# Right-angle servo drive for feed and transfer axes

**Who needs it**
- Builders of transfer lines and machine tools, whose feed axes have little room behind the driven pinion or pulley.
- We sell through dealers. They stock motor and gearbox separately and swap either on site.

**What it is**
- A servo motor with gearbox; the output shaft stands at 90° to the motor.

**Performance at the output**
- 53 N m rated, 165 N m peak for starts and stops, 1000 rpm
- Start-stop duty, 2 kW mean
- 1800 N radial at mid-seat, 540 N axial
- Holds 30 N m with the power off
- Backlash at most 12 arcmin; motor position absolute within one turn
- Motor rating 6.1 kW from a 300 V DC link

**Size and mass**
- At most 720 mm along the motor, 320 mm along the output shaft, 160 mm in the third direction
- At most 45 kg

**Must fit**
- Machine: bore Ø130, 12 mm deep; four M10 on Ø165
- Customer's hub: bore Ø32, 60 mm long, 10 mm key
- Motor sold alone: spigot Ø110, four holes for M10 on Ø165, shaft Ø24 × 50 with 8 mm key
- Cables: shell size 22 threaded power connector; M23 12-pin feedback connector

**Environment and service**
- IP65, coolant spray, 0 to 40 °C, no fan, both axes level
- Motor changed without draining lubricant

**Volume and cost**
- 400 a year
- Works cost €1,800

**Our shop and suppliers**
- We turn, mill, grind, wind, press and assemble. Regular suppliers do forging, plastics and rubber moulding, sheet metal, welding, all common castings, extrusion, gear cutting, heat treatment, electronics, plating and painting.

# The design

## What the output asks of the motor

Rated output is 53 N m × 105 rad/s = 5.6 kW. With an assumed gear efficiency of 0.91, that is the 6.1 kW motor rating.

A rotor without a fan gives about 12 kPa of shear at its surface. The 160 mm limit leaves room for a 140 mm square motor and a rotor of about Ø79. Each metre of stack then gives 2π × 0.0393² × 12,000 = 116 N m.

## Turning the corner in 160 mm

| Layout | Sized at the brief's limits | Result |
|---|---|---|
| Gearless motor on the output axis | 53 / 116 = 457 mm of stack | over 320 mm |
| Planetary gear, motor in line with output | the motor alone is 380 mm long | over 320 mm |
| Worm gear | half motor 70 + half flange 72.5 leaves 17.5 mm for the axis offset | no room for the worm's centre distance |
| Bevel gear, axes crossing | 145 mm high | chosen |

At 2:1 the motor needs 29 N m and 250 mm of stack. That is 80 mm more than at 3:1 and makes the unit 725 mm long. At 4:1, in the same wheel diameter, the module falls by a quarter and root stress rises by a third. I take 3:1: 19.5 N m, 3000 rpm and a 170 mm stack.

A pinion on the motor shaft would be shorter, but dealers need the keyed Ø24 shaft and a swap without oil loss. So the pinion gets its own bearings and seal in a neck. A jaw coupling (60 N m rated, 120 peak) joins the shafts, and an adapter carries the motor.

## The motor without a fan

- **Winding:** twelve slots and eight poles; each coil has ten turns of seven 0.8 mm strands. At 32 A crest, the voltage induced in a phase at 3000 rpm is 19.5 / (1.5 × 32) × 314 = 128 V crest. A 300 V link gives 173 V.
- **Peak:** 100 A gives 19.5 × 100/32 = 60.9 N m if the iron does not saturate. At the output that is 60.9 × 3 × 0.91 = 166 N m.
- **Cogging:** its period is 15°. Two magnet rows offset by 7.5° cancel its main wave.
- **Housing:** 24 grooves, 7 mm deep, add about half to the outer surface. Milling it from a block would turn 14.5 kg into 3.5 kg, so the cost aim points to an extrusion.
- **Stator joint:** the stack is bonded in. Peak torque shears the glue by 60,400 / (62 × π × 124 × 170) = 0.015 MPa. The pin only sets the angle.

In iron or steel, the motor housing, shields and adapter would add about 10 kg and pass 45 kg. They are aluminium.

## The largest wheel in the barrel

The pair has 10 and 30 teeth, module 3.1, face 16 and spiral 30°. The wheel measures Ø94.1 in a Ø97 room; module 3.2 would give Ø97.1. Peak tooth force is 165 / 0.0389 = 4.2 kN. I estimate 575 MPa at the root and 1500 MPa on the flanks, so the peak is for starts and stops only. Both gears are case-hardened and lapped as a pair.

The pinion is overhung. Its two 32006 taper bearings stand back to back, 41.5 mm over their outer faces. The output shaft runs in a 32008 and a 32006, face to face. Three shims set pinion depth, backlash and preload without machining at assembly.

Neck and output flange hold bearing cups, so they are iron. Aluminium at 90 °C would open a Ø55 cup seat by 55 × 11×10⁻⁶ × 70 = 0.042 mm, more than its 0.03 mm press fit. The gear housing is iron too: in aluminium, its 123.5 mm between flange and cover would grow 0.1 mm more than the output shaft and take the bearings' preload.

## Torque path at 165 N m

- Wheel key: 165,000 / 21 / (16 × 3) = 164 MPa, the highest key pressure.
- Pinion key: 60,400 / 12 / (14 × 3) = 120 MPa, without counting the shrink fit.
- Output shaft at the Ø31.2 relief: 28 MPa torsion; 1800 N × 30 mm adds 18 MPa bending.
- Flange joint: the motor's overhung weight adds about 84 N m to the 165. Six M6 at 9 kN and friction 0.1 hold 6 × 9000 × 0.1 × 0.063 = 340 N m. The Ø100 spigot takes the side load. The branch leaves no room for two more screws.

## Holding, feedback and leads

An 11 N m spring-applied brake sits in front of the rear bearing, and the gear triples its torque. The optical encoder sits on the rear shaft end. A leaf arm stops its body from turning and lets the shaft grow lengthwise.

Power leads pass through a window in the motor housing into the connector box. The phase leads have 70 mm of slack, so they are soldered outside the box and drawn back. The feedback leads have a loop that lets the lid lift 45 mm. The 8 V plug has nine ways and the encoder's header eight, so they cannot be swapped. No lead crosses a moving joint.

## Pieces and how they are made

| Pieces | Material | Process and what it asks |
|---|---|---|
| Motor housing | aluminium 6063-T6 | extruded, bored; constant section |
| Shields, encoder housing | aluminium A356 | sand-cast, turned; draft, round corners |
| Connector box and lid | aluminium A356 | investment-cast, milled |
| Adapter, encoder lid | aluminium 6061-T6 | turned and milled; no tooling |
| Neck, gear housing, output flange | cast iron | sand-cast, bored; drafted walls |
| Motor shaft, blind cover, spacer, balancing rings | steel C45 | turned; shaft ground |
| Output shaft | 42CrMo4 | turned, ground |
| Pinion shaft, bevel wheel | 16MnCr5 | turned, teeth milled, hardened, lapped |
| Seal sleeve | 100Cr6 | turned, hardened, ground |
| Laminations | M400-50A | stamped; the rotor sheet fits in the stator's bore slug |
| Slot liners, wedges, separators | PET | die-cut; liners and wedges folded |
| Tooth caps | PPS-GF40 | injection-moulded |
| Torque arm; shims | spring steel 301; DC01 | laser-cut |
| Gaskets | NBR | die-cut |
| Feedback board | FR4 | etched, placed |
| Rating plates | aluminium 5052-H32 | cut; one curved to fit the neck |

At 136,000 sheets of each kind a year, press tools pay. Brake, encoder, coupling, bearings, seals, access plug, magnets, connectors and screws are bought.

## Assembly and a motor swap

1. Wind and impregnate the stator, then bond it into its housing. Fit the connector box and solder the leads.
2. Insert the rotor with the front shield. Add brake, rear bearing, rear shield, encoder and lid.
3. Build the pinion into the neck and screw it to the gear housing. Add output shaft, flange and cover over their shims. Fill with 0.3 l of oil.
4. Fit the adapter with its two O-rings, slide in the motor, tighten four M10, then the clamp screw through the adapter's Ø21 hole. Push the plug into the hole.

A swap reverses step 4, but the adapter stays on. The pinion seal keeps the oil in.

Through an open access hole or a bare joint, coolant would reach the coupling. So the hole has a rubber plug, and the adapter holds an O-ring for each joint: one round its spigot in the neck, one under the end of the motor's spigot. The motor's own face stays as it is.

## Check against the brief

- **53 N m rated:** 19.5 × 3 × 0.91 = 53.2 N m; to be tested for temperature at 40 °C. If the gears fall short of the assumed 0.91, the stack must grow.
- **165 N m peak:** 166 N m calculated, so any saturation misses it; the extra current to make up for that must be worked out. Saturation and tooth strength to be tested.
- **1000 rpm, 6.1 kW, 300 V:** speed met by calculation, 3000 / 3. The induced 128 V leaves 45 V of the link's 173 V; what the winding's resistance and inductance take of it, also at 100 A, is still to be calculated. The 6.1 kW is stall torque times top speed, 19.5 × 314, and is to be tested for temperature.
- **2 kW mean:** to be tested. At an efficiency of 0.91 the sealed gearbox loses some 200 W; how much its skin and the machine's flange carry off has to be worked out. It cannot run at rated torque and top speed for long.
- **1800 N and 540 N:** shaft stress is √(18² + 3 × 28²) = 52 MPa; even tripled for notches, it is under a third of the 500 MPa fatigue strength of tempered 42CrMo4. Bearing life to be calculated and tested.
- **Holding 30 N m:** met, 11 × 3 = 33 N m.
- **Backlash:** set to 0.12 mm at the wheel's pitch circle, 0.12 / 46.5 = 9 arcmin; to be measured on each unit.
- **Absolute position:** met within one motor turn.
- **Size:** met, 645 × 283 × 145 mm over connectors and shaft, of 720 × 320 × 160 allowed.
- **Mass:** met at an estimated 37 kg.
- **Interfaces:** met at hub, motor face and both connectors. At the machine, the Ø130 spigot is as long as the bore is deep, 12 mm, and can touch bottom before the flange seats; it must be shortened.
- **IP65:** each joint has a seal, and a plug closes the adapter's access hole. The adapter's 2 mm O-rings lie in 1.6 mm of room, which squeezes them by (2 − 1.6) / 2 = 20%. To be tested under a water jet.
- **No fan, axes level:** met; the oil filler is above and the drain below. Starting at 0 °C is to be tested.
- **Motor swap without draining:** met.
- **400 a year:** the chosen processes suit it.
- **€1,800:** not costed; quotes and shop hours must be added up before release. The extruded housing, nested laminations and bought units serve it.

Two more weak spots remain. PET slot films limit the winding to about 130 °C. The drive is not part of this unit, so whoever sets it up must make it trip there on the thermistor; the motor's rating plate states it. The front bearing's 0.015 mm press in aluminium is lost when hot; shoulder and circlip still hold the ring lengthwise. Against creeping round, the seat still needs an O-ring or a steel sleeve.

design.py (build123d, millimetres) builds the pieces and their assembly, and ends with product, the parts list, where each made piece names the folder of its shop programs. Part 1 of 4:

FILE: design.py
"""Permanent-magnet servo motor, frame 093, with brake and digital feedback, on a 3:1 spiral bevel gearbox."""
import math
from collections import namedtuple

from build123d import *


# Round pieces are built about z. Along the motor, stations count from its mounting face to the rear;
# along the output, from the crossing of the two axes to the shaft's tip.
# A lathe contour is a list of rows (diameter, z) or (diameter, z, chamfer); a groove is (diameter of its floor, z0, z1).

# ---- Fits and standard sizes
PLAY = 0.05  # off a spigot, f7
SLIP = 0.08  # off the large spigots that close a housing, e8
SEAT = 0.02  # on a shaft under a taper bearing, m6
BALL_SEAT = 0.015  # on a ball bearing's tight seats: k6 on a shaft, M6 in a bore
CUP = 0.03  # off a bore round a taper bearing's cup, N7
SHRINK = 0.04  # on a shrunk or pressed shaft
DRAFT = 1  # degrees, outside of castings
POCKET_DRAFT = 2
CAST_FILLET, CAST_EDGE = 3, 0.4  # radii of a casting's inside corners, and of its flanges' edges
EDGE, FIN_EDGE = 0.5, 0.3  # cut edges that a hand meets are broken so much, the finned housing's ends less; small pieces are tumbled
RELIEF, RELIEF_DEPTH = 2, 0.4  # undercut at a shoulder
CORD, GLAND, GLAND_DEPTH = 2, 2.8, 1.6  # O-rings and their grooves, ISO 3601
GASKET, GASKET_SET = 1, 0.85  # flat gaskets, free and squeezed
PITCH = {2.5: 0.45, 3: 0.5, 4: 0.7, 5: 0.8, 6: 1, 8: 1.25, 10: 1.5, 12: 1.75}
TAP_DRILL = {3: 2.5, 4: 3.3, 5: 4.2, 6: 5, 8: 6.8, 10: 8.5, 12: 10.2}
CLEAR = {2.5: 2.9, 3: 3.4, 4: 4.5, 5: 5.5, 6: 6.6, 8: 9, 10: 11}
CAP_HEAD = {3: (5.5, 2.5), 4: (7, 3), 5: (8.5, 4), 6: (10, 5), 8: (13, 6), 10: (16, 8)}  # ISO 4762: head, key
PAN_HEAD = {2.5: (5, 2.1), 3: (5.6, 2.4), 4: (8, 3.1)}  # ISO 7045: across, high
POINT = 140  # drill point, degrees
Key = namedtuple("Key", "wide high long in_shaft in_hub")  # DIN 6885 A
Taper = namedtuple("Taper", "bore outside total cone cup corner roller rollers angle lean apex reach")
Ball = namedtuple("Ball", "bore outside wide ball balls")
TAPER_32006 = Taper(30, 55, 17, 17, 13, 1, 5.9, 19, 16, 14.06, -76.8, 87.4)
TAPER_32008 = Taper(40, 68, 19, 19, 14.5, 1, 6.6, 22, 13.86, 12.36, -114.3, 126.2)
BALL_6206, BALL_6205 = Ball(30, 62, 16, 9.5, 9), Ball(25, 52, 15, 7.9, 9)
SEAL_WIDE = 7  # DIN 3760
MOTOR_SEAL, PINION_SEAL, OUTPUT_SEAL = (28, 47), (28, 62), (38, 52)  # each track is hardened, and smaller than the bearing that passes over it
SHIM, SHIM_PLAY = 0.5, 0.4  # under the gearbox's three flanges; each pack is picked at assembly and drawn as one sheet
SAFETY = {3: (3.2, 5.5, 0.45), 4: (4.3, 7, 0.5), 5: (5.3, 9, 1), 10: (10.5, 16, 1)}  # serrated safety washers: inside, outside, thick

# ---- Motor: outside
FRAME = 140
FLANGE, FLANGE_CORNER = 18, 12
MOUNT_CIRCLE, MOUNT_SCREW = 165, 10  # IEC 60072 F165 hole pattern, on motor and output
MOTOR_SPIGOT, MOTOR_SPIGOT_LONG = 110, 3.5
HOUSING = 275
REAR = FLANGE + HOUSING
RECESS, RECESS_FILLET = 45, 12  # the housing's corners are set back to this
FIN_FIRST, FIN_PITCH, FIN_GAP, FINS = 29.8, 5.7, 3.8, 3
FIN_DEPTH = 7
SHIELD_SCREW, SHIELD_SCREW_AT, SHIELD_THREAD = 5, (37.5, 57.5), 15
REAR_SCREWS = [(a * SHIELD_SCREW_AT[0], b * SHIELD_SCREW_AT[1]) for a, b in ((1, 1), (-1, 1), (-1, -1), (1, -1))]
FRONT_SCREWS = REAR_SCREWS + [(v, u) for u, v in REAR_SCREWS]
SHIELD_SINK = (10, 6)  # counterbores in the mounting face
SHIELD_DOWEL, SHIELD_DOWEL_AT, SHIELD_DOWEL_IN = (4, 10), (-22, -63.5), 5
SHIELD_EDGE, SHIELD_BOSS, SHIELD_BOSS_TOP = 7, 10, 13
PLATE, PLATE_AT, FOIL = (76, 40), 67.5, 0.6

# ---- Motor: stator
STACK_AT, STACK, LAMINATION = 50, 170, 0.5
STACK_END, LAMINATIONS = STACK_AT + STACK, round(STACK / LAMINATION)
STATOR, STATOR_BORE, SLOTS = 124, 80, 12
TOOTH, TOOTH_TIP, YOKE, SLOT_MOUTH, SLOT_CORNER = 10.5, 42.3, 53.5, 3, 0.7
# The whole stack is bonded into the housing with heat-conducting class H epoxy. It sets at 150 C, in the grown housing, which then
# shrinks 0.18 onto the glue line and presses it at every running temperature
BOND = 0.05  # the glue line
STATOR_PIN, STATOR_PIN_AT, STATOR_PIN_TIP = (8, 10), STACK_END - 10, 59  # clocks the stack while the epoxy sets; captive under the connector's foot
NOTCH, NOTCH_FLOOR = 8.2, 58.7  # through the whole stack, behind the tooth on +x; it slides over the pin
LINER, LINER_CUFF = 0.25, 3
WEDGE, WEDGE_LAP = 0.5, 3.7  # closes the slot's mouth, and laps each lip of the liner so far
SEPARATOR, SEPARATOR_OUT = 0.25, 10  # between the two phases in a slot; it runs on between their heads
COIL_GAP = SEPARATOR + 0.05
TOOTH_CAP_WALL, TOOTH_CAP_CHEEK = 1.5, (16, 10)  # wide, high
REAR_BORE = 120
SHIELD_SPIGOT = 8
HOUSING_BORE = [(STATOR, 0, 1), (STATOR, STACK_END - FLANGE), (REAR_BORE, STACK_END - FLANGE, 0.3), (REAR_BORE, HOUSING, 1)]
HOUSING_RELIEF = (STATOR + 2 * RELIEF_DEPTH, STACK_END - FLANGE - RELIEF, STACK_END - FLANGE)

# ---- Motor: rotor
CORE, CORE_BORE, POLES, SKEW = 68, 36, 8, 7.5
CORE_HOLE, CORE_HOLE_AT = 7, 25.5
RIB, RIB_HIGH = 1.5, 0.8  # between the magnets
TAB, TAB_DEEP = 6, 2  # drives the laminations; turned over, they give the second row its skew
MAGNET, MAGNET_EDGE, MAGNET_ARC, MAGNET_CROWN = 5, 2.5, 42, 20
BANDAGE = 0.3
RING, RING_WIDE, RING_HOLE, RING_HOLE_AT, RING_HOLES = 74, 8, 5, 29, 12
RING_BODY = [(CORE_BORE, 0, 0.5), (RING, 0, 0.5), (RING, RING_WIDE, 0.5), (CORE_BORE, RING_WIDE, 0.5)]

# ---- Motor: shields, brake and feedback
FRONT_BEARING_AT, FRONT_SEAL_AT, FRONT_HUB, FRONT_HUB_END = 9, -2.5, 78, 32
FRONT_BEARING_END = FRONT_BEARING_AT + BALL_6206.wide
FRONT_RECESS, POCKET_RIM, POCKET_FLOOR, POCKET_RIB, POCKETS = 100, 112, 9, 5, 8
BORE_CLIP = (65, FRONT_BEARING_END, FRONT_BEARING_END + 2.15)  # DIN 472 62 x 2
SHAFT_CLIP = (28.6, FRONT_BEARING_AT - 1.6, FRONT_BEARING_AT)  # DIN 471 30 x 1.5
FRONT_SHIELD_FACE = [(MOTOR_SPIGOT - PLAY, -MOTOR_SPIGOT_LONG, 0.5), (MOTOR_SPIGOT - PLAY, 0)]
FRONT_SHIELD_BACK = [(FRONT_HUB - 4, FRONT_HUB_END, 0.5), (FRONT_HUB - 4, FLANGE + SHIELD_SPIGOT), (STATOR - SLIP, FLANGE + SHIELD_SPIGOT, 1), (STATOR - SLIP, FLANGE)]
FRONT_SHIELD_MOUTH = [(FRONT_RECESS, -MOTOR_SPIGOT_LONG, 0.5), (FRONT_RECESS, FRONT_SEAL_AT), (MOTOR_SEAL[1], FRONT_SEAL_AT, 0.7), (MOTOR_SEAL[1], FRONT_SEAL_AT + SEAL_WIDE)]
FRONT_SHIELD_BORE = [(BALL_6206.outside - BALL_SEAT, FRONT_HUB_END, 0.7), (BALL_6206.outside - BALL_SEAT, FRONT_BEARING_AT), (54, FRONT_BEARING_AT), (54, FRONT_BEARING_AT - 1.5),
                     (43, FRONT_BEARING_AT - 1.5), (43, FRONT_SEAL_AT + SEAL_WIDE)]
FRONT_GLAND = (STATOR - 2 * GLAND_DEPTH, FLANGE + 2, FLANGE + 2 + GLAND)
REAR_BEARING_AT, WAVE = -5, 2.4  # from the housing's rear end; the wave washer's working height
REAR_FLOOR = REAR_BEARING_AT + BALL_6205.wide + WAVE
REAR_SPIGOT, REAR_HUB, REAR_HUB_END, REAR_PAD = 10, 66, 21, 122
REAR_SHIELD_FACE = [(REAR_BORE - SLIP, -REAR_SPIGOT, 1), (REAR_BORE - SLIP, 0)]
REAR_SHIELD_BACK = [(REAR_HUB - PLAY, REAR_HUB_END, 1), (REAR_HUB - PLAY, SHIELD_EDGE)]
BRAKE, BRAKE_SEAT = 84, -8  # the brake is centred in a recess of the shield
REAR_SHIELD_BORE = [(BRAKE + PLAY, -REAR_SPIGOT, 0.7), (BRAKE + PLAY, BRAKE_SEAT), (BALL_6205.outside + 2, BRAKE_SEAT), (BALL_6205.outside, BRAKE_SEAT + 1),
                    (BALL_6205.outside, REAR_FLOOR), (40, REAR_FLOOR), (40, REAR_HUB_END - 1)]
REAR_SHIELD_MOUTH = [(50, REAR_HUB_END), (50, REAR_HUB_END - 1)]
REAR_GLAND = (REAR_BORE - 2 * GLAND_DEPTH, -2 - GLAND, -2)
HUB_GLAND = (REAR_HUB - 2 * GLAND_DEPTH, SHIELD_EDGE + 3, SHIELD_EDGE + 3 + GLAND)
BRAKE_LONG, BRAKE_BORE, BRAKE_HUB, BRAKE_HUB_LONG = 37, 30, 42, 20
BRAKE_FLANGE, BRAKE_DISC, BRAKE_PLATE, BRAKE_GAP, BRAKE_SLEEVE, BRAKE_SLEEVE_AT = 5, 6, 5, 0.2, 7, 37
BRAKE_COIL = (54, 67, 16)  # inside, outside, long
BRAKE_SCREW, BRAKE_SCREW_AT, BRAKE_SCREW_FROM = 4, 38, 60  # from outside, so that the shield comes off and leaves brake and bearing on the shaft
BRAKE_SINK, BRAKE_RING = (8.5, 5.5), (4.2, 7.9, 1)  # under the encoder housing; DIN 7603 sealing rings
BRAKE_PLUG, BRAKE_PLUG_AT, BRAKE_PLUG_ANGLE, BRAKE_PLUG_PITCH = (8, 10, 18), 17, -100, 4.2  # high, wide, long; on the magnet pot, its mouth to the rear
BRAKE_FACE = REAR + BRAKE_SEAT
ARM, ARM_SCREW, ARM_SCREW_AT, ARM_RING, ARM_LEAF, ARM_SWEEP, ARM_EYE = 0.5, 2.5, 14.5, (20, 36), (20, 23), 60, 7
STANDOFF_M = 3  # both threads, major diameter
STANDOFF_PITCH = 0.5  # thread pitch
STANDOFF_L = 25  # length of the hexagon, the height that it gives
STANDOFF_STUD = 6  # stud length
STANDOFF_AF = 5.5  # width across flats
STANDOFF_DEPTH = 6  # female thread depth
POST, POST_LONG, POST_AT, POST_FROM, POST_THREAD = STANDOFF_M, STANDOFF_L, 28, 60, 7  # where the standoffs stand
ENCODER, ENCODER_LONG, ENCODER_HUB, ENCODER_NOSE, ENCODER_BORE, ENCODER_WEB = 45, 22, 16, 3, 10, 16
ENCODER_BOSS = (35, 1.5)  # bears on the torque arm's ring only, and leaves the leaves free both ways
ENCODER_AT = REAR + REAR_HUB_END + ARM
BOARD, BOARD_THICK, BOARD_AT, BOARD_NOTCH = 64, 1.6, ENCODER_AT + POST_LONG, (10, 26)
HEADER, HEADER_PITCH, HEADER_END, HEADER_AT, DRIVE_HEADER_AT = (4.5, 8), 2, 1.95, 16, -20  # JST PH, plugged: one to the encoder, one to the socket
ENCODER_WAYS, DRIVE_WAYS = 8, 9  # the ninth way is empty: it keeps the drive's 8 V plug out of the encoder's 5 V header
FIRST_WAY = -HEADER_PITCH * (ENCODER_WAYS - 1) / 2  # pin 1 of both headers
FEEDBACK_LEADS = [(0.9, "red", -7), (0.9, "blue", -5), (1.6, "grey", -2), (1.6, "grey", 2), (1.6, "grey", 6)]  # plus, minus, sine, cosine, data; a twisted pair as one lead
LOOP_BEND, LOOP_REACH, LOOP_BACK = 5, 6, (-8, -6, -3.7, 0, 4)  # the socket's leads lie in a loop, and each comes back beside its own way out
CAN, CAN_LONG, CAN_FLANGE, CAN_FLANGE_THICK = 75, 53, 120, 12  # the encoder housing
CAN_AT = REAR + SHIELD_EDGE
CAN_SCREW, CAN_SCREW_AT, CAN_THREAD = 5, 54, 9.5
EAR, EAR_AT, EAR_FROM, EAR_SCREW, EAR_THREAD = 9, 44.5, 49, 4, 10
LID_AT, LID_EDGE, LID_HIGH, LID_TOP, LID_WALL = CAN_AT + CAN_LONG + GASKET_SET, 3.5, 12, 66, 5
LID_BORE = [(REAR_HUB, 0), (REAR_HUB - 8, LID_HIGH - LID_WALL)]
SOCKET_THREAD, SOCKET_INSERT = (20, 1.5), (17.5, 9)  # M23 feedback socket

# ---- Motor shaft
SHAFT_END, SHAFT_END_LONG, END_SCREW, END_THREAD = 24, 50, 8, 19  # DIN 748, centre DIN 332 DR M8
MOTOR_KEY, MOTOR_KEY_AT = Key(8, 7, 28, 4, 3.3), -19
BRAKE_FLOAT = 1  # the released disc floats on its key, clear of the shoulder
BRAKE_SHOULDER = BRAKE_FACE - BRAKE_FLANGE - BRAKE_HUB_LONG - BRAKE_FLOAT
BRAKE_KEY, BRAKE_KEY_AT = Key(8, 7, 18, 4, 3.3), BRAKE_SHOULDER + 12
COLLAR_END, CORE_END = STACK_AT - RING_WIDE, STACK_END + RING_WIDE + 1
TAB_WAY = Key(TAB, 5, BRAKE_SHOULDER + TAB - STACK_AT, TAB_DEEP + 0.3, 0)  # open at the rear, for the laminations' tabs
TAB_WAY_AT = STACK_AT - TAB / 2 + TAB_WAY.long / 2
STUB_AT = ENCODER_AT - ENCODER_NOSE
STUB_END, STUB_SCREW, STUB_THREAD = STUB_AT + 9, 4, 12
REAR_SHOULDER = REAR + REAR_BEARING_AT
MOTOR_TRACK_END = FRONT_SEAL_AT + SEAL_WIDE
MOTOR_SHAFT_FRONT = [(SHAFT_END - 0.02, -SHAFT_END_LONG, 1), (SHAFT_END - 0.02, 0), (MOTOR_SEAL[0], 0, 0.7), (MOTOR_SEAL[0], MOTOR_TRACK_END),
                     (BALL_6206.bore + BALL_SEAT, MOTOR_TRACK_END, 0.5), (BALL_6206.bore + BALL_SEAT, FRONT_BEARING_END),
                     (37, FRONT_BEARING_END, 0.3), (37, FRONT_HUB_END + 2), (44, FRONT_HUB_END + 2, 0.5)]
MOTOR_SHAFT_BACK = [(ENCODER_BORE - 0.02, STUB_END, 0.5), (ENCODER_BORE - 0.02, STUB_AT), (20, STUB_AT, 0.5), (20, REAR_SHOULDER + BALL_6205.wide + 1),
                    (BALL_6205.bore + BALL_SEAT, REAR_SHOULDER + BALL_6205.wide + 1, 0.7), (BALL_6205.bore + BALL_SEAT, REAR_SHOULDER),
                    (BRAKE_BORE - 0.02, REAR_SHOULDER, 0.3), (BRAKE_BORE - 0.02, BRAKE_SHOULDER), (35, BRAKE_SHOULDER, 0.5), (35, CORE_END),
                    (CORE_BORE + SHRINK, CORE_END, 0.4), (CORE_BORE + SHRINK, COLLAR_END), (44, COLLAR_END, 0.5)]
MOTOR_SHAFT_GROOVES = [SHAFT_CLIP, (SHAFT_END - 2 * RELIEF_DEPTH, -RELIEF, 0), (BALL_6206.bore - 2 * RELIEF_DEPTH, FRONT_BEARING_END - RELIEF, FRONT_BEARING_END),
                       *[(d - 2 * RELIEF_DEPTH, z, z + RELIEF) for d, z in ((CORE_BORE, COLLAR_END), (BRAKE_BORE, BRAKE_SHOULDER), (BALL_6205.bore, REAR_SHOULDER), (ENCODER_BORE, STUB_AT))]]

# ---- Power connector, from the middle of its box on the housing's side
BOX_AT, BOX, BOX_HIGH, BOX_CORNER, BOX_FILLET = 260, (46, 42), 52, 3, 0.8
FOOT, FOOT_WIDE, FOOT_THICK = (-57, 24), 55, 6
FOOT_RECESS, FOOT_RECESS_WIDE = (-55.5, 22), 36  # takes the gasket; round it the foot bears on the housing, bare metal on bare metal
FOOT_SCREW, FOOT_SCREWS, FOOT_THREAD = 4, [(-50, 22), (-50, -22), (13, 9), (13, -9)], 7.3
EARTH_SCREW, EARTH_AT = 5, (13, 0)  # through the box's bare floor into the housing
LUG_THICK, LUG_REACH, LUG_HIGH, LUG_BARREL = 1.5, 9, 17, 5.6
SLANT, SLANT_FROM = 40, -20
SLANT_LONG = (BOX[0] / 2 - SLANT_FROM) / math.cos(math.radians(SLANT))
ROOM, WINDOW, WINDOW_WIDE = (-16.5, 19.5), (-16.5, 6), 27
GASKET_LIP = 1.5  # keeps the leads off the window's edges
MOUTH_HIGH, MOUTH_FACE, MOUTH_FLANGE, MOUTH_NECK = 32, -36, 6, 36
MOUTH_BORES = [(32, 12.5), (26, 24)]  # across, deep
RECEPTACLE, RECEPTACLE_LONG, RECEPTACLE_FLANGE, RECEPTACLE_THICK, RECEPTACLE_HOLES = 35, 17.5, 41, 2.5, 31.8  # MIL-DTL-5015 shell 22, 1 3/8-18 UNEF
RECEPTACLE_SCREW, RECEPTACLE_THREAD, RECEPTACLE_BARREL, CUP_LONG = 3, 5.5, (31, 12), 4
POWER_PINS = {"U": (0, -8), "V": (8, 0), "W": (-8, 0), "PE": (0, 8)}  # across, up
SIGNAL_PINS = {"brake": (7.5, 7.5), "thermistor": (7.5, -7.5)}  # a pair each
CAP_EDGE, CAP_HIGH, CAP_DOME, CAP_WALL = 8, 18, 26, 3.5
CAP_SCREW, CAP_SCREW_AT, CAP_THREAD = 3, 17, 8
LANES, SLACK_TO, LEAD_BEND = (46, 55), 58, 12  # the phase leads' slack lies round the brake in hairpins, on these radii and to this angle

# ---- Adapter, coupling and neck
ADAPTER, ADAPTER_CORNERS = 31, 185
ACCESS, ACCESS_AT, ACCESS_HEAD = 21, (19.5, -18), (25, 2)  # over the coupling's clamp screw; a push-in plug with that head closes it
ADAPTER_SPIGOT, ADAPTER_SPIGOT_LONG, ADAPTER_BORE = 90, 8, 76
ADAPTER_SCREW, ADAPTER_SCREW_AT, ADAPTER_SCREW_FROM, ADAPTER_SINK = 8, 65, 25, (15, 9)
GEAR_DOWEL, GEAR_DOWEL_IN, ADAPTER_DOWEL_AT, NECK_DOWEL_AT = (5, 12), 6, (-62, 0), (46, -24)
ADAPTER_FACE = [(ADAPTER_SPIGOT - SLIP, -ADAPTER - ADAPTER_SPIGOT_LONG, 0.7), (ADAPTER_SPIGOT - SLIP, -ADAPTER)]
ADAPTER_INSIDE = [(MOTOR_SPIGOT, 0, 0.7), (MOTOR_SPIGOT, -4), (ADAPTER_BORE, -4, 0.5), (ADAPTER_BORE, -ADAPTER - ADAPTER_SPIGOT_LONG)]
ADAPTER_GLAND = (ADAPTER_SPIGOT - 2 * GLAND_DEPTH, -ADAPTER - 2 - GLAND, -ADAPTER - 2)
MOTOR_GLAND = (102, -MOTOR_SPIGOT_LONG - GLAND_DEPTH, -MOTOR_SPIGOT_LONG)  # inner wall, floor and top; it seals on the end of the motor's spigot
COUPLING, COUPLING_TO, HUB_LONG, HUB_GAP = 55, -4, 30, 18  # jaw coupling of size 24, which takes 0.14 of offset and 1.4 of growth
COUPLING_FROM = COUPLING_TO - 2 * HUB_LONG - HUB_GAP
JAWS, JAW_ARC, SPIDER, SPIDER_RING = 4, 26, 14, (27, 32)
CLAMP_SCREW, CLAMP_AT, CLAMP_SEAT, CLAMP_SINK, SLIT, SLIT_AT = 6, COUPLING_TO - 11, 7, 11, 2, COUPLING_TO - 23
NECK, NECK_FLANGE, NECK_BACK, NECK_FACE = 106, 15, -99, -108.5
JOINT, JOINT_CORNER, JOINT_SCREW, JOINT_SCREW_AT, JOINT_SPOT, JOINT_SEAT = 108, 10, 8, 43, 14, -100.5
NECK_SPIGOT, NECK_SPIGOT_END, NOSE, NOSE_END = 88, -121, 70, -138
NECK_ROOM, NECK_FLOOR = 84, -81
CUP_SEATS = (-123.5, -116)  # backs of the two pinion cups
PINION_SEAL_AT = COUPLING_FROM - 1.5
# The pinion's bearings pump oil from between their cups outward. It comes in through the feed holes, and runs back from the gallery before the seal
OIL_WAY, FEED_AT, FEED_MOUTH, RETURN_AT = 5, sum(CUP_SEATS) / 2, 6, 38
GALLERY = (80, -99, -93)
NECK_FRONT = [(NOSE, NOSE_END, 1), (NOSE, NECK_SPIGOT_END), (NECK_SPIGOT - PLAY, NECK_SPIGOT_END, 1), (NECK_SPIGOT - PLAY, NECK_FACE)]
NECK_FRONT_BORE = [(TAPER_32006.outside - CUP, NOSE_END, 0.7), (TAPER_32006.outside - CUP, CUP_SEATS[0]), (48, CUP_SEATS[0])]
NECK_BORE = [(PINION_SEAL[1], NECK_FLOOR, 1), (PINION_SEAL[1], PINION_SEAL_AT - SEAL_WIDE), (57, PINION_SEAL_AT - SEAL_WIDE), (57, CUP_SEATS[1] + 15),
             (TAPER_32006.outside - CUP, CUP_SEATS[1] + 14), (TAPER_32006.outside - CUP, CUP_SEATS[1]), (48, CUP_SEATS[1]), (48, CUP_SEATS[0])]
NECK_REGISTER = [(ADAPTER_SPIGOT, -ADAPTER, 1), (ADAPTER_SPIGOT, -ADAPTER - ADAPTER_SPIGOT_LONG - 1), (NECK_ROOM, -ADAPTER - ADAPTER_SPIGOT_LONG - 1)]
NECK_GLAND = (NECK_SPIGOT - 2 * GLAND_DEPTH, NECK_FACE - 4 - GLAND, NECK_FACE - 4)
TAG, TAG_AT = (40, 26), -64  # the gearbox's rating plate

# ---- Gear housing, blind cover and output flange
CROSSING = -193
BARREL, BLIND_END, RIM, RIM_BACK, RIM_FACE = 108, -51, 144, 66, 72.5
BLIND_EDGE_FROM = 28  # degrees to each side of the branch, where the blind end's edge begins to stand free
BRANCH_FROM, BRANCH_CONE, BRANCH_BACK, BRANCH_FACE = 29, 8, 74, NECK_FACE - SHIM - CROSSING
BARREL_ROOM, BARREL_FLOOR, BRANCH_ROOM, BRANCH_THROAT = 97, -37, 84, 72
REGISTER, REGISTER_FROM, BRANCH_REGISTER_FROM = 100, 56, 70
RIM_SCREW, RIM_SCREW_AT, RIM_SPOT, RIM_SEAT, RIM_THREAD = 6, 63, 11.5, 67, 9.5
DOWEL_SLOT, RIM_SLOT_DEEP, NECK_SLOT_DEEP = (6, GEAR_DOWEL[0] + 0.02), 10, 6.5  # long, wide; the spigots centre flange and neck, and the dowels only clock them
RIM_SCREW_ANGLES = [22.5 + 45 * k for k in range(1, 7)]  # none under the branch
PLUG_AT, PLUG_THREAD, PLUG_SPOT, PLUG_SEAT, PLUG_BOSS = -34, (10, 1), 15, 49.5, (22, 39)  # DIN 908 M10x1
PLUG_MOUTH = BARREL / 2 - PLUG_SEAT - EDGE / 2  # over the seat: the mean height of the spot face's edge on the round barrel
COVER, COVER_THICK, COVER_SEAT = 88, 5, BLIND_END - SHIM
COVER_SPIGOT, COVER_SPIGOT_END, COVER_FLOOR = 66, -30, -44
COVER_SCREW, COVER_SCREW_AT, COVER_SCREWS, COVER_THREAD, COVER_SINK = 4, 38, 6, 8, 9.2  # ISO 10642
COVER_BACK = COVER_SEAT - COVER_THICK
COVER_OUTSIDE = [(COVER_SPIGOT - PLAY, COVER_SPIGOT_END, 1), (COVER_SPIGOT - PLAY, COVER_SEAT), (COVER, COVER_SEAT, 0.3), (COVER, COVER_BACK, 0.7)]
COVER_BORE = [(TAPER_32006.outside - CUP, COVER_SPIGOT_END, 0.7), (TAPER_32006.outside - CUP, COVER_FLOOR), (49, COVER_FLOOR), (49, COVER_FLOOR - 5)]  # a puller's claws go behind the cup
COVER_GLAND = (COVER_SPIGOT - 2 * GLAND_DEPTH, BLIND_END + 2, BLIND_END + 2 + GLAND)
COVER_RELIEF = (TAPER_32006.outside + 2 * RELIEF_DEPTH, COVER_FLOOR, COVER_FLOOR + RELIEF)
OUT_FLANGE, OUT_CORNERS, OUT_FACE, OUT_SPIGOT, OUT_SPIGOT_END = 145, 192, 85, 130, 97  # spigot Ø130 f7, IEC 60072 F165
OUT_BACK = RIM_FACE + SHIM
OUT_RECESS, OUT_CUP_AT = (68, 116, 89), 86
OUT_FLANGE_FACE = [(OUT_SPIGOT - 1.6, OUT_SPIGOT_END, EDGE), (OUT_SPIGOT - PLAY, OUT_SPIGOT_END - 3), (OUT_SPIGOT - PLAY, OUT_FACE)]
OUT_FLANGE_BACK = [(REGISTER - PLAY, REGISTER_FROM + 2, 1), (REGISTER - PLAY, OUT_BACK)]
OUT_FLANGE_BORE = [(72, REGISTER_FROM + 2, 0.5), (72, OUT_CUP_AT - 18), (TAPER_32008.outside - CUP, OUT_CUP_AT - 16), (TAPER_32008.outside - CUP, OUT_CUP_AT), (62, OUT_CUP_AT),
                   (62, OUT_CUP_AT + 2), (46, OUT_CUP_AT + 2), (46, OUT_SPIGOT_END - SEAL_WIDE)]
OUT_FLANGE_MOUTH = [(OUTPUT_SEAL[1], OUT_SPIGOT_END, 0.7), (OUTPUT_SEAL[1], OUT_SPIGOT_END - SEAL_WIDE)]
OUT_GLAND = (REGISTER - 2 * GLAND_DEPTH, RIM_FACE - 6 - GLAND, RIM_FACE - 6)
AXIS_HEIGHT = OUT_FLANGE / 2

# ---- Spiral bevel pair: spherical involute teeth on a spiral of constant angle
# It is the largest that the barrel takes
MODULE, PINION_TEETH, WHEEL_TEETH, FACE_WIDTH = 3.1, 10, 30, 16
PRESSURE, SPIRAL, BACKLASH = 20, 30, 0.12  # 0.12 at the wheel's pitch circle is 9 arcmin
PINION_ADDENDUM, WHEEL_ADDENDUM, CLEARANCE = 1.1, 0.55, 0.25  # in modules
PINION_ROUND, WHEEL_ROUND = 0.43, 0.36  # in modules: the height of the fully rounded root, which runs into both flanks without a corner
CROWNING, TIP_RELIEF = 0.015, 0.01  # off each flank of both gears: at toe and heel, and at the tip
RATIO = WHEEL_TEETH / PINION_TEETH
HEEL = MODULE * math.hypot(PINION_TEETH, WHEEL_TEETH) / 2
TOE = HEEL - FACE_WIDTH
Bevel = namedtuple("Bevel", "teeth pitch tip foot root shift hand")


def bevel(teeth, mate, addendum, mates_addendum, root_round, hand):
    """Cone angles of a gear, in radians from its axis; at the foot the flanks end and the rounded root begins."""
    pitch = math.atan2(teeth, mate)
    cone = lambda modules: pitch + math.atan(modules * MODULE / HEEL)
    dedendum = mates_addendum + CLEARANCE
    return Bevel(teeth, pitch, cone(addendum), cone(root_round - dedendum), cone(-dedendum), (addendum - mates_addendum) / 2, hand)


def on_cone(gear, reach, angle):
    """(diameter, z) on the end cone that crosses the pitch cone squarely at reach."""
    out = reach / math.cos(angle - gear.pitch)
    return 2 * out * math.sin(angle), out * math.cos(angle)


def down_to(gear, reach, z):
    """(diameter, z) where that end cone has come to z."""
    return 2 * (reach - z * math.cos(gear.pitch)) / math.sin(gear.pitch), z


PINION = bevel(PINION_TEETH, WHEEL_TEETH, PINION_ADDENDUM, WHEEL_ADDENDUM, PINION_ROUND, -1)
WHEEL = bevel(WHEEL_TEETH, PINION_TEETH, WHEEL_ADDENDUM, PINION_ADDENDUM, WHEEL_ROUND, 1)

# ---- Pinion shaft and output shaft; both count from the crossing
PINION_NOSE, PINION_WAIST, PINION_COLLAR = 31.5, (47.5, 50), 38
PINION_SHOULDER = CUP_SEATS[0] - TAPER_32006.total - CROSSING
NUT_AT, NUT_THREAD, NUT = CUP_SEATS[1] + TAPER_32006.total - CROSSING, (30, 1.5), (45, 7)  # sizes of DIN 981 KM6
THREAD_END, TAIL_AT, TAIL_END = PINION_SEAL_AT - SEAL_WIDE - CROSSING, COUPLING_FROM - CROSSING, COUPLING_FROM + HUB_LONG - CROSSING
PINION_KEY, PINION_KEY_AT = Key(8, 7, 22, 4, 3.3), TAIL_AT + 15
PINION_HEAD = [(2 * PINION_NOSE * math.tan(PINION.tip), PINION_NOSE), on_cone(PINION, HEEL, PINION.tip), down_to(PINION, HEEL, PINION_WAIST[0]),
               (down_to(PINION, HEEL, PINION_WAIST[0])[0], PINION_WAIST[1]), (PINION_COLLAR, PINION_WAIST[1])]
PINION_SHANK = [(SHAFT_END + SHRINK, TAIL_END, 0.7), (SHAFT_END + SHRINK, THREAD_END), (NUT_THREAD[0], THREAD_END, 0.9), (NUT_THREAD[0], NUT_AT),
                (TAPER_32006.bore + SEAT, NUT_AT), (TAPER_32006.bore + SEAT, PINION_SHOULDER), (PINION_COLLAR, PINION_SHOULDER, 0.3)]
PINION_GROOVES = [(SHAFT_END - 2 * RELIEF_DEPTH, THREAD_END, THREAD_END + RELIEF), (27.7, NUT_AT - 1.5, NUT_AT + 1.5),
                  (TAPER_32006.bore - 2 * RELIEF_DEPTH, PINION_SHOULDER, PINION_SHOULDER + RELIEF)]
SLEEVE_BORE, SLEEVE_LONG = SHAFT_END + SHRINK - SEAT, TAIL_AT - THREAD_END
SLEEVE_BODY = [(SLEEVE_BORE, 0, 0.3), (PINION_SEAL[0], 0, 0.3), (PINION_SEAL[0], SLEEVE_LONG, 0.7), (SLEEVE_BORE, SLEEVE_LONG, 0.3)]
WHEEL_BORE, WHEEL_WEB, WHEEL_BACK, WHEEL_HUB, WHEEL_END = 42, 16, 27, 60, 50
WHEEL_KEY, WHEEL_KEY_AT, KEYWAY_CORNER = Key(12, 8, 28, 5, 3.3), 33, 0.5  # rounded for the quench
WHEEL_FRONT = [(WHEEL_BORE, WHEEL_WEB, 0.7), down_to(WHEEL, TOE, WHEEL_WEB), on_cone(WHEEL, TOE, WHEEL.tip), on_cone(WHEEL, HEEL, WHEEL.tip)]
WHEEL_REAR = [down_to(WHEEL, HEEL, WHEEL_BACK), (WHEEL_HUB, WHEEL_BACK, 1.5), (WHEEL_HUB, WHEEL_END, 1), (WHEEL_BORE, WHEEL_END, 0.7)]
SPACER, SPACER_BORE = 48, TAPER_32008.bore + 0.1
SPACER_LONG = OUT_CUP_AT - TAPER_32008.total - WHEEL_END
SPACER_BODY = [(SPACER_BORE, 0, 0.5), (SPACER, 0, 0.5), (SPACER, SPACER_LONG, 0.5), (SPACER_BORE, SPACER_LONG, 0.5)]
OUT_SHAFT, OUT_TIP, OUT_SCREW, OUT_THREAD = 32, 160, 12, 28  # diameter to DIN 748; centre DIN 332 DR M12
OUT_SHOULDER = OUT_SPIGOT_END + 3  # a hub seats here, clear of flange and seal
OUT_KEY, OUT_KEY_AT = Key(10, 8, 50, 5, 3.3), (OUT_SHOULDER + OUT_TIP) / 2  # on the underside
OUT_KEYWAY = OUT_KEY._replace(wide=OUT_KEY.wide - 0.03)  # P9, so that the key stays in
BLIND_TIP, BLIND_SHOULDER, OUT_COLLAR, OUT_TRACK_AT = COVER_FLOOR - 1, COVER_FLOOR + TAPER_32006.total, 50, OUT_CUP_AT + 1.5
OUT_SHAFT_BLIND = [(TAPER_32006.bore + SEAT, BLIND_TIP, 1), (TAPER_32006.bore + SEAT, BLIND_SHOULDER), (37, BLIND_SHOULDER, 0.3), (37, WHEEL_WEB - 12), (OUT_COLLAR, WHEEL_WEB - 5.5)]
OUT_SHAFT_TIP = [(OUT_SHAFT, OUT_TIP, 1), (OUT_SHAFT, OUT_SHOULDER), (OUTPUT_SEAL[0], OUT_SHOULDER, 0.5), (OUTPUT_SEAL[0], OUT_TRACK_AT),
                 (TAPER_32008.bore + SEAT, OUT_TRACK_AT, 0.7), (TAPER_32008.bore + SEAT, WHEEL_END - 1),
                 (WHEEL_BORE + SHRINK, WHEEL_END - 1, 0.4), (WHEEL_BORE + SHRINK, WHEEL_WEB), (OUT_COLLAR, WHEEL_WEB, 0.5)]
OUT_SHAFT_GROOVES = [(TAPER_32006.bore - 2 * RELIEF_DEPTH, BLIND_SHOULDER - RELIEF, BLIND_SHOULDER),
                     *[(d - 2 * RELIEF_DEPTH, z, z + RELIEF) for d, z in ((OUT_SHAFT, OUT_SHOULDER), (WHEEL_BORE, WHEEL_WEB))]]
CENTRE = 5  # plain centre holes, across the mouth

UP, DOWN = (Align.CENTER, Align.CENTER, Align.MIN), (Align.CENTER, Align.CENTER, Align.MAX)


# ==== Features that many pieces share

def tan(degrees):
    return math.tan(math.radians(degrees))


def polar(radius, degrees):
    return radius * math.cos(math.radians(degrees)), radius * math.sin(math.radians(degrees))


def circle_of(radius, count, start=0):
    return [polar(radius, start + 360 * k / count) for k in range(count)]


def square_of(half):
    return [(half, half), (-half, half), (-half, -half), (half, -half)]


def on(z, points, down=False):
    """Places on a face at z; down for a face that looks toward -z."""
    return [Location((x, y, z), (180 * down, 0, 0)) for x, y in points]


def contour(rows):
    """The (radius, z) corners of a closed lathe contour, with its chamfers."""
    points, corners = [Vector(row[0] / 2, row[1]) for row in rows], []
    for k, row in enumerate(rows):
        ways = [points[k - 1], points[(k + 1) % len(rows)]]
        corners += [points[k] + (way - points[k]).normalized() * row[2] for way in ways] if len(row) > 2 else [points[k]]
    return [(p.X, p.Y) for p in corners]


def section(*rows):
    """A lathe contour as the sketch for a revolve about z."""
    return Face(Wire.make_polygon([(r, 0, z) for r, z in contour(rows)]))


def solid(*rows):
    """The same, closed along the axis."""
    return section((0, rows[0][1]), *rows, (0, rows[-1][1]))


def bore(*rows):
    """The sketch that is cut away for a bore; a chamfer at either end opens it outward."""
    mouth = lambda row, inner: [(row[0] + 2 * row[2], row[1]), (row[0], row[1] + math.copysign(row[2], inner[1] - row[1]))] if len(row) > 2 else [row]
    return solid(*mouth(rows[0], rows[1]), *rows[1:-1], *mouth(rows[-1], rows[-2])[::-1])


def groove(size, inside=False):
    d, z0, z1 = size
    far = d - 8 if inside else d + 8
    return section((d, z0), (far, z0), (far, z1), (d, z1))


def cove(d, z, way, radius=CAST_FILLET):
    """The fillet where a tube of d meets a face at z that looks that way."""
    r, bulge = d / 2, radius * (1 - math.sqrt(0.5))
    arc = Edge.make_three_point_arc((r, 0, z + way * radius), (r + bulge, 0, z + way * bulge), (r + radius, 0, z))
    return Face(Wire([arc, *Wire.make_polygon([arc @ 1, (r + radius, 0, z - way), (r - 1, 0, z - way), (r - 1, 0, z + way * radius), arc @ 0], close=False).edges()]))


def drilled(d, depth):
    return (d, -depth), (0, -depth - d / 2 / tan(POINT / 2))


def drill_depth(size, depth):
    return depth + 1.6 * PITCH[size]


def tapped(size, depth):
    """A blind tapped hole from z = 0 down."""
    return Solid.revolve(section((0, 0), (size, 0), (size, -depth), (TAP_DRILL[size], -depth), *drilled(TAP_DRILL[size], drill_depth(size, depth))), 360, Axis.Z)


def reamed(d, depth):
    """A blind dowel hole that takes a pin to that depth, with room below it for the reamer."""
    return Solid.revolve(section((0, 0), (d, 0), (d, -depth - 0.3), (d - 0.2, -depth - 0.3), *drilled(d - 0.2, depth + 1)), 360, Axis.Z)


def centre_hole(mouth):
    """A 60 degree centre from z = 0 down."""
    return Solid.revolve(section((0, 0), (mouth, 0), (0, -mouth / 2 / tan(30))), 360, Axis.Z)


def broken(d):
    """The chamfer on a hole of d whose mouth lies on z = 0."""
    return Solid.revolve(solid((d - 2 * EDGE, -2 * EDGE), (d + 4 * EDGE, EDGE)), 360, Axis.Z)


def keyseat(key, d, z, angle):
    """Where a key lies in a shaft of d: its floor's middle, x along the shaft."""
    return Plane((*polar(d / 2 - key.in_shaft, angle), z), (0, 0, 1), (*polar(1, angle), 0))


def roof(z, way, reach, thick):
    """A plate across z whose face, looking that way, stands at z where y = ±reach and rises by the draft toward the parting y = 0."""
    rise, wide = reach * tan(DRAFT), 2 * reach
    profile = [(-wide, z - way * rise), (0, z + way * rise), (wide, z - way * rise), (wide, z - way * thick), (-wide, z - way * thick)]
    return Solid.extrude(Face(Wire.make_polygon([(-wide, y, h) for y, h in profile])), (2 * wide, 0, 0))


def cast_flange(outline, z, way, reach, thick):
    """A roof of that outline, with its edge rounded in the pattern."""
    with BuildPart(mode=Mode.PRIVATE) as flange:
        add(roof(z, way, reach, thick))
        extrude(outline.moved(Pos(0, 0, z + way * thick)), 3 * thick, dir=(0, 0, -way), mode=Mode.INTERSECT)
        split(bisect_by=Plane.XZ)
        fillet(flange.edges().filter_by(lambda e: abs(e.center().Y) > 1 and all(way * (v.Z - z) > -0.1 for v in e.vertices())), CAST_EDGE)
        mirror(about=Plane.XZ)
    return flange.part


def on_roof(z, reach, y):
    """The height at y of a roof that looks toward -z."""
    return z - (reach - abs(y)) * tan(DRAFT)


def cross_outline():
    """The motor's section: a square with recessed corners."""
    with BuildSketch(mode=Mode.PRIVATE) as outline:
        Rectangle(FRAME, 2 * RECESS)
        Rectangle(2 * RECESS, FRAME)
        fillet(outline.vertices().filter_by(lambda v: max(abs(v.X), abs(v.Y)) < RECESS + 1), RECESS_FILLET)
        fillet(outline.vertices().filter_by(lambda v: max(abs(v.X), abs(v.Y)) > FRAME / 2 - 1), 0.6)
    return outline.face()


def clipped_square(side, corners):
    with BuildSketch(mode=Mode.PRIVATE) as outline:
        Rectangle(side, side)
        Circle(corners / 2, mode=Mode.INTERSECT)
    return outline.face()


def joint_outline():
    """The square flanges between neck and gear housing, drafted from the parting y = 0."""
    half, lean = JOINT / 2, JOINT / 2 * tan(DRAFT)
    with BuildSketch(mode=Mode.PRIVATE) as outline:
        Polygon((half + lean / 2, 0), (half - lean / 2, half), (lean / 2 - half, half), (-half - lean / 2, 0), (lean / 2 - half, -half), (half - lean / 2, -half), align=None)
        fillet(outline.vertices().filter_by(lambda v: abs(v.Y) > 1), JOINT_CORNER)
    return outline.face()


def eared_outline():
    """The encoder housing and its lid: a circle with three ears."""
    with BuildSketch(mode=Mode.PRIVATE) as outline:
        Circle(CAN / 2)
        with PolarLocations(EAR_AT / 2, 3, EAR_FROM):
            SlotCenterToCenter(EAR_AT, EAR)
        fillet(outline.vertices().filter_by(lambda v: abs(math.hypot(v.X, v.Y) - CAN / 2) < 0.01 and abs(v.Y) > 1), CAST_FILLET)
    return outline.face()


MOUNT_HOLES = circle_of(MOUNT_CIRCLE / 2, 4, 45)
EARS = circle_of(EAR_AT, 3, EAR_FROM)
CAN_SCREWS = circle_of(CAN_SCREW_AT, 3)
BRAKE_SCREWS = circle_of(BRAKE_SCREW_AT, 3, BRAKE_SCREW_FROM)
BRAKE_HOLES = [(x, -y) for x, y in BRAKE_SCREWS]  # in the brake, which lies turned over
BRAKE_SLEEVES = circle_of(BRAKE_SLEEVE_AT, 3)
POSTS = circle_of(POST_AT, 3, POST_FROM)
ARM_SCREWS = circle_of(ARM_SCREW_AT, 3)
ADAPTER_SCREWS = circle_of(ADAPTER_SCREW_AT, 4, ADAPTER_SCREW_FROM)
JOINT_SCREWS = square_of(JOINT_SCREW_AT)
RIM_SCREWS = [polar(RIM_SCREW_AT, angle) for angle in RIM_SCREW_ANGLES]
RIM_DOWEL_AT = polar(RIM_SCREW_AT, 0)
OIL_RETURNS = circle_of(RETURN_AT, 4, 45)
COVER_HOLES = circle_of(COVER_SCREW_AT, COVER_SCREWS)
RECEPTACLE_SCREWS = square_of(RECEPTACLE_HOLES / 2)
CAP_SCREWS = [(SLANT_LONG / 2, side * CAP_SCREW_AT) for side in (1, -1)]
SIDE = Plane((FRAME / 2, 0, BOX_AT - FLANGE), (0, 0, 1), (1, 0, 0))  # the connector's seat, on the housing
PIN_HOLE = SIDE.location * Pos(STATOR_PIN_AT - BOX_AT, 0)
SLANT_FACE = Plane((SLANT_FROM, 0, BOX_HIGH), (1, 0, -tan(SLANT)), (tan(SLANT), 0, 1))  # the lid's seat, on the connector box
MOUTH = Plane((MOUTH_FACE, 0, MOUTH_HIGH), (0, -1, 0), (-1, 0, 0))  # the receptacle's seat, on the connector box
BRANCH = Plane((0, 0, 0), (0, 0, -1), (1, 0, 0))  # the pinion's axis, in the gear housing
NECK_EXITS = [on(on_roof(-ADAPTER - NECK_FLANGE, FRAME / 2, y), [(x, y)], True)[0] for x, y in ADAPTER_SCREWS]  # where tapped holes come out behind the flanges
BRANCH_EXITS = [BRANCH.location * place for place in on(on_roof(BRANCH_BACK, JOINT / 2, JOINT_SCREW_AT), JOINT_SCREWS, True)]
CLAMP = Plane((ACCESS_AT[0], CLAMP_SEAT, CLAMP_AT), (1, 0, 0), (0, 1, 0))  # the clamp screw's seat, in the coupling
ACCESS_MOUTH = Plane((ACCESS_AT[0], FRAME / 2, ACCESS_AT[1]), z_dir=(0, 1, 0))  # the access hole's mouth, on the adapter
OIL_FEEDS = [Plane((0, side * (NOSE / 2 - 1), FEED_AT), (1, 0, 0), (0, side, 0)) for side in (1, -1)]  # the floors of their mouths, in the neck
PLUG_SEATS = [Plane((0, side * PLUG_SEAT, PLUG_AT), (1, 0, 0), (0, side, 0)) for side in (1, -1)]


# ==== Motor

def housing_profile(bore):
    with BuildSketch(mode=Mode.PRIVATE) as profile:
        add(cross_outline())
        with PolarLocations(FRAME / 2, 4):
            with Locations(*[(0, side * (FIN_FIRST + k * FIN_PITCH)) for k in range(FINS) for side in (1, -1)]):
                SlotOverall(2 * FIN_DEPTH, FIN_GAP, mode=Mode.SUBTRACT)
        tips = lambda v: max(abs(v.X), abs(v.Y)) > FRAME / 2 - 0.01 and min(abs(v.X), abs(v.Y)) < RECESS - 1
        fillet(profile.vertices().filter_by(tips), 0.5)
        Circle(bore / 2, mode=Mode.SUBTRACT)
    return profile.face()


def make_motor_housing():
    with BuildPart() as housing:
        extrude(housing_profile(REAR_BORE - 2), HOUSING, dir=(0, 0, 1))
        chamfer([edge for end in housing.faces().filter_by(Plane.XY) for edge in end.outer_wire().edges()], FIN_EDGE)
        revolve(bore(*HOUSING_BORE), mode=Mode.SUBTRACT)
        revolve(groove(HOUSING_RELIEF, inside=True), mode=Mode.SUBTRACT)
        for z, down, screws in ((0, True, FRONT_SCREWS), (HOUSING, False, REAR_SCREWS)):
            with Locations(on(z, screws, down)):
                add(tapped(SHIELD_SCREW, SHIELD_THREAD), mode=Mode.SUBTRACT)
            with Locations(on(z, [SHIELD_DOWEL_AT], down)):
                add(reamed(SHIELD_DOWEL[0], SHIELD_DOWEL_IN), mode=Mode.SUBTRACT)
        with BuildSketch(SIDE):  # the leads' window
            with Locations((sum(WINDOW) / 2, 0)):
                RectangleRounded(WINDOW[1] - WINDOW[0], WINDOW_WIDE, BOX_CORNER + 0.5)
        extrude(amount=-16, mode=Mode.SUBTRACT)
        with Locations([SIDE.location * place for place in on(0, FOOT_SCREWS)]):
            add(tapped(FOOT_SCREW, FOOT_THREAD), mode=Mode.SUBTRACT)
        for place, d in ((PIN_HOLE, STATOR_PIN[0]), (SIDE.location * Pos(*EARTH_AT), EARTH_SCREW)):
            with Locations(place):
                Cylinder(d / 2, FRAME / 2 - STATOR_PIN_TIP, align=DOWN, mode=Mode.SUBTRACT)
    return housing.part


def shield_pocket(top):
    """One of the cast pockets between the front shield's ribs, up to top."""
    shrink = (FLANGE + SHIELD_SPIGOT - POCKET_FLOOR) * tan(POCKET_DRAFT)
    with BuildPart(mode=Mode.PRIVATE) as pocket:
        with BuildSketch(Plane.XY.offset(POCKET_FLOOR)) as floor:
            Polygon((0, 0), polar(POCKET_RIM, -180 / POCKETS), polar(POCKET_RIM, 180 / POCKETS), align=None)
            offset(amount=-POCKET_RIB / 2 - shrink)
            Circle(POCKET_RIM / 2 - shrink, mode=Mode.INTERSECT)
            Circle(FRONT_HUB / 2 + shrink, mode=Mode.SUBTRACT)
            fillet(floor.vertices(), CAST_FILLET + 1)
        extrude(amount=top - POCKET_FLOOR, taper=-POCKET_DRAFT)
        fillet(pocket.edges().group_by(Axis.Z)[0], CAST_FILLET)
    return pocket.part

def make_front_shield():
    with BuildPart() as shield:
        with BuildSketch():
            RectangleRounded(FRAME, FRAME, FLANGE_CORNER)
        extrude(amount=FLANGE, taper=DRAFT)
        revolve(solid(*FRONT_SHIELD_FACE))
        revolve(solid(*FRONT_SHIELD_BACK))
        with PolarLocations(0, POCKETS):
            add(shield_pocket(FRONT_HUB_END), mode=Mode.SUBTRACT)
        revolve(bore(*FRONT_SHIELD_MOUTH, *FRONT_SHIELD_BORE[::-1]), mode=Mode.SUBTRACT)
        revolve(groove(BORE_CLIP, inside=True), mode=Mode.SUBTRACT)
        revolve(groove(FRONT_GLAND), mode=Mode.SUBTRACT)
        with Locations(on(0, MOUNT_HOLES, True)):
            Hole(CLEAR[MOUNT_SCREW] / 2)
        with Locations(on(0, FRONT_SCREWS, True)):
            CounterBoreHole(CLEAR[SHIELD_SCREW] / 2, SHIELD_SINK[0] / 2, SHIELD_SINK[1])
        with Locations(on(FLANGE, [SHIELD_DOWEL_AT])):
            add(reamed(SHIELD_DOWEL[0], SHIELD_DOWEL[1] - SHIELD_DOWEL_IN), mode=Mode.SUBTRACT)
    return shield.part


def rear_shield_plate(start, boss_top):
    """The rear shield's cast plate with its screw bosses."""
    with BuildPart(mode=Mode.PRIVATE) as plate:
        extrude(cross_outline(), SHIELD_EDGE - 0.5, dir=(0, 0, 1), taper=DRAFT)
        if start:
            extrude(cross_outline(), -start, dir=(0, 0, -1), taper=DRAFT)
        with BuildSketch(Plane.XY.offset(SHIELD_EDGE - 1)):
            with Locations(REAR_SCREWS):
                Circle(SHIELD_BOSS / 2 + 0.5)
        extrude(amount=boss_top - SHIELD_EDGE + 1, taper=POCKET_DRAFT)
    return plate.part


def make_rear_shield():
    with BuildPart() as shield:
        add(rear_shield_plate(0, SHIELD_BOSS_TOP))
        revolve(solid(*REAR_SHIELD_FACE))
        revolve(solid(*REAR_SHIELD_BACK, (REAR_PAD, SHIELD_EDGE), (REAR_PAD, 1)))
        revolve(bore(*REAR_SHIELD_BORE, *REAR_SHIELD_MOUTH[::-1]), mode=Mode.SUBTRACT)
        revolve(groove(REAR_GLAND), mode=Mode.SUBTRACT)
        revolve(groove(HUB_GLAND), mode=Mode.SUBTRACT)
        with Locations(on(SHIELD_BOSS_TOP, REAR_SCREWS)):
            Hole(CLEAR[SHIELD_SCREW] / 2)
        with Locations(on(SHIELD_EDGE, [SHIELD_DOWEL_AT])):
            Hole(SHIELD_DOWEL[0] / 2)
        with Locations(on(SHIELD_EDGE, BRAKE_SCREWS)):
            CounterBoreHole(CLEAR[BRAKE_SCREW] / 2, BRAKE_SINK[0] / 2, BRAKE_SINK[1])
        for places, size, depth in ((on(SHIELD_EDGE, CAN_SCREWS), CAN_SCREW, CAN_THREAD), (on(REAR_HUB_END, POSTS), POST, POST_THREAD)):
            with Locations(places):
                add(tapped(size, depth), mode=Mode.SUBTRACT)
    return shield.part


def slot_outline(inset=0):
    """Corners of half a stator slot beside the tooth on +x, from the mouth to the middle of the slot's back."""
    half = 180 / SLOTS
    tip, side, back = TOOTH_TIP + inset, TOOTH / 2 + inset, YOKE - inset
    return [(tip, tip * tan(half) - SLOT_MOUTH / 2 / math.cos(math.radians(half))), (tip, side), (back, side), (back, back * tan(half))]


def both_halves(corners):
    """Corners beside the tooth on +x, up to the slot's middle, and their mirror image, turned so that the slot lies on +x."""
    half = [Vector(*p).rotate(Axis.Z, -180 / SLOTS) for p in corners]
    return [(p.X, p.Y) for p in half] + [(p.X, -p.Y) for p in half[-2::-1]]


def whole_slot(inset=0):
    return both_halves(slot_outline(inset))


def stator_slot():
    """The slot on +x, with its mouth running on into the bore."""
    corners = whole_slot()
    with BuildSketch(mode=Mode.PRIVATE) as slot:
        Polygon((STATOR_BORE / 2 - 2, corners[0][1]), *corners, (STATOR_BORE / 2 - 2, corners[-1][1]), align=None)
        fillet(slot.vertices().filter_by(lambda v: abs(v.Y) > SLOT_MOUTH or v.X > YOKE), SLOT_CORNER)
    return slot.face()


def stator_notch():
    """The pin's notch, running on beyond the rim."""
    with BuildSketch(mode=Mode.PRIVATE) as notch:
        with Locations((NOTCH_FLOOR, 0)):
            RectangleRounded(STATOR / 2 + 1 - NOTCH_FLOOR, NOTCH, 0.5, align=(Align.MIN, Align.CENTER))
    return notch.face()


def make_stator_lamination():
    with BuildPart() as lamination:
        with BuildSketch():
            Circle(STATOR / 2 - BOND)
            Circle(STATOR_BORE / 2, mode=Mode.SUBTRACT)
            with PolarLocations(0, SLOTS, 180 / SLOTS):
                add(stator_slot(), mode=Mode.SUBTRACT)
            add(stator_notch(), mode=Mode.SUBTRACT)
        extrude(amount=LAMINATION)
    return lamination.part


def make_slot_liner():
    outside, inside = whole_slot(), whole_slot(LINER)
    with BuildPart() as liner:
        with BuildSketch() as fold:
            Polygon(*outside, *inside[::-1], align=None)
            for corners, radius in ((outside, SLOT_CORNER), (inside, SLOT_CORNER - LINER)):
                fillet([fold.vertices().sort_by_distance((*p, 0))[0] for p in corners[1:-1]], radius)
        extrude(amount=STACK + 2 * LINER_CUFF)
    return liner.part


def wedge_face(inset):
    """A face of the slot wedge: from one lip of the liner, over the slot's middle, to the other."""
    tip, lip = slot_outline(inset)[0][0], slot_outline(LINER)[0][1]
    return both_halves([(tip, lip - WEDGE_LAP), (tip, tip * tan(180 / SLOTS))])


def make_slot_wedge():
    inside, outside = wedge_face(LINER), wedge_face(LINER + WEDGE)
    with BuildPart() as wedge:
        with BuildSketch() as fold:
            Polygon(*outside, *inside[::-1], align=None)
            for corners, radius in ((inside, WEDGE), (outside, 2 * WEDGE)):
                fillet(fold.vertices().sort_by_distance((*corners[1], 0))[0], radius)
        extrude(amount=STACK + 2 * LINER_CUFF)
    return wedge.part


def make_phase_separator():
    """It stands in the slot's middle, from the wedge to the back of the liner."""
    wide = whole_slot(LINER)[3][0] - wedge_face(LINER + WEDGE)[1][0] - 0.1
    with BuildPart() as separator:
        with BuildSketch():
            RectangleRounded(STACK + 2 * SEPARATOR_OUT, wide, 2)
        extrude(amount=SEPARATOR)
    return separator.part


def saddle(inset):
    """The tooth cap's section, along the tooth on +x."""
    with BuildSketch(Plane.YZ.offset(TOOTH_TIP - TOOTH_CAP_WALL / 2), mode=Mode.PRIVATE) as arch:
        Trapezoid(TOOTH - 2 * inset, LINER_CUFF + TOOTH / 2 + 0.15 - inset, 90 - DRAFT, align=(Align.CENTER, Align.MIN))
        fillet(arch.vertices().group_by(Axis.Y)[-1], TOOTH / 2 - 0.4 - inset)
    return extrude(arch.sketch, YOKE - TOOTH_TIP + TOOTH_CAP_WALL, dir=(1, 0, 0), mode=Mode.PRIVATE)


def make_tooth_cap():
    """Carries a coil's head over the end of its tooth; the cheeks grip the liners' cuffs."""
    wide, high = TOOTH_CAP_CHEEK
    with BuildPart() as cap:
        with BuildSketch():
            with Locations((TOOTH_TIP - TOOTH_CAP_WALL / 2, 0), (YOKE + TOOTH_CAP_WALL / 2, 0)):
                Rectangle(TOOTH_CAP_WALL, wide)
        extrude(amount=high, taper=DRAFT)
        fillet(cap.edges().filter_by(Axis.X).group_by(Axis.Z)[-1], high / 2)
        add(saddle(0))
        with BuildPart(mode=Mode.SUBTRACT):
            with BuildSketch():
                with Locations(((TOOTH_TIP + YOKE) / 2, 0)):
                    Rectangle(YOKE - TOOTH_TIP, wide)
            extrude(amount=high, taper=DRAFT)
            add(saddle(TOOTH_CAP_WALL), mode=Mode.INTERSECT)
        fillet(cap.edges().filter_by(lambda e: e.is_interior), 0.4)
    return cap.part


def coil_edge(radius):
    """How far a coil reaches from its tooth's middle, and its head beyond the liners."""
    return radius * tan(180 / SLOTS) - COIL_GAP / 2


def make_coil():
    """Ten turns of seven strands, fed in through the slots' mouths round the tooth on +x; they fill 48%. Drawn as their envelope."""
    inner, (outer, side) = TOOTH_TIP + LINER + WEDGE, slot_outline(LINER)[2]
    long = STACK + 2 * LINER_CUFF
    with BuildPart() as coil:
        with BuildSketch() as bundle:
            Polygon((inner, side), (outer, side), (outer, coil_edge(outer)), (inner, coil_edge(inner)), align=None)
            fillet(bundle.vertices(), 1)
        extrude(bundle.sketch, long)
        extrude(mirror(bundle.sketch, Plane.XZ, mode=Mode.PRIVATE), long, dir=(0, 0, 1))
        revolve(bundle.sketch, Axis((0, 0, 0), (-1, 0, 0)), 180)
        revolve(bundle.sketch.moved(Pos(0, 0, long)), Axis((0, 0, long), (1, 0, 0)), 180)
    return coil.part


def make_motor_shaft():
    with BuildPart() as shaft:
        revolve(solid(*MOTOR_SHAFT_FRONT, *MOTOR_SHAFT_BACK[::-1]))
        for size in MOTOR_SHAFT_GROOVES:
            revolve(groove(size), mode=Mode.SUBTRACT)
        for key, d, z in ((MOTOR_KEY, SHAFT_END, MOTOR_KEY_AT), (BRAKE_KEY, BRAKE_BORE, BRAKE_KEY_AT), (TAB_WAY, CORE_BORE, TAB_WAY_AT)):
            with BuildSketch(keyseat(key, d, z, 180)):
                SlotOverall(key.long, key.wide)
            extrude(amount=key.high, mode=Mode.SUBTRACT)
        for z, down, size, depth in ((-SHAFT_END_LONG, True, END_SCREW, END_THREAD), (STUB_END, False, STUB_SCREW, STUB_THREAD)):
            with Locations(on(z, [(0, 0)], down)):
                add(tapped(size, depth), mode=Mode.SUBTRACT)
                add(centre_hole(size + 2), mode=Mode.SUBTRACT)
    return shaft.part
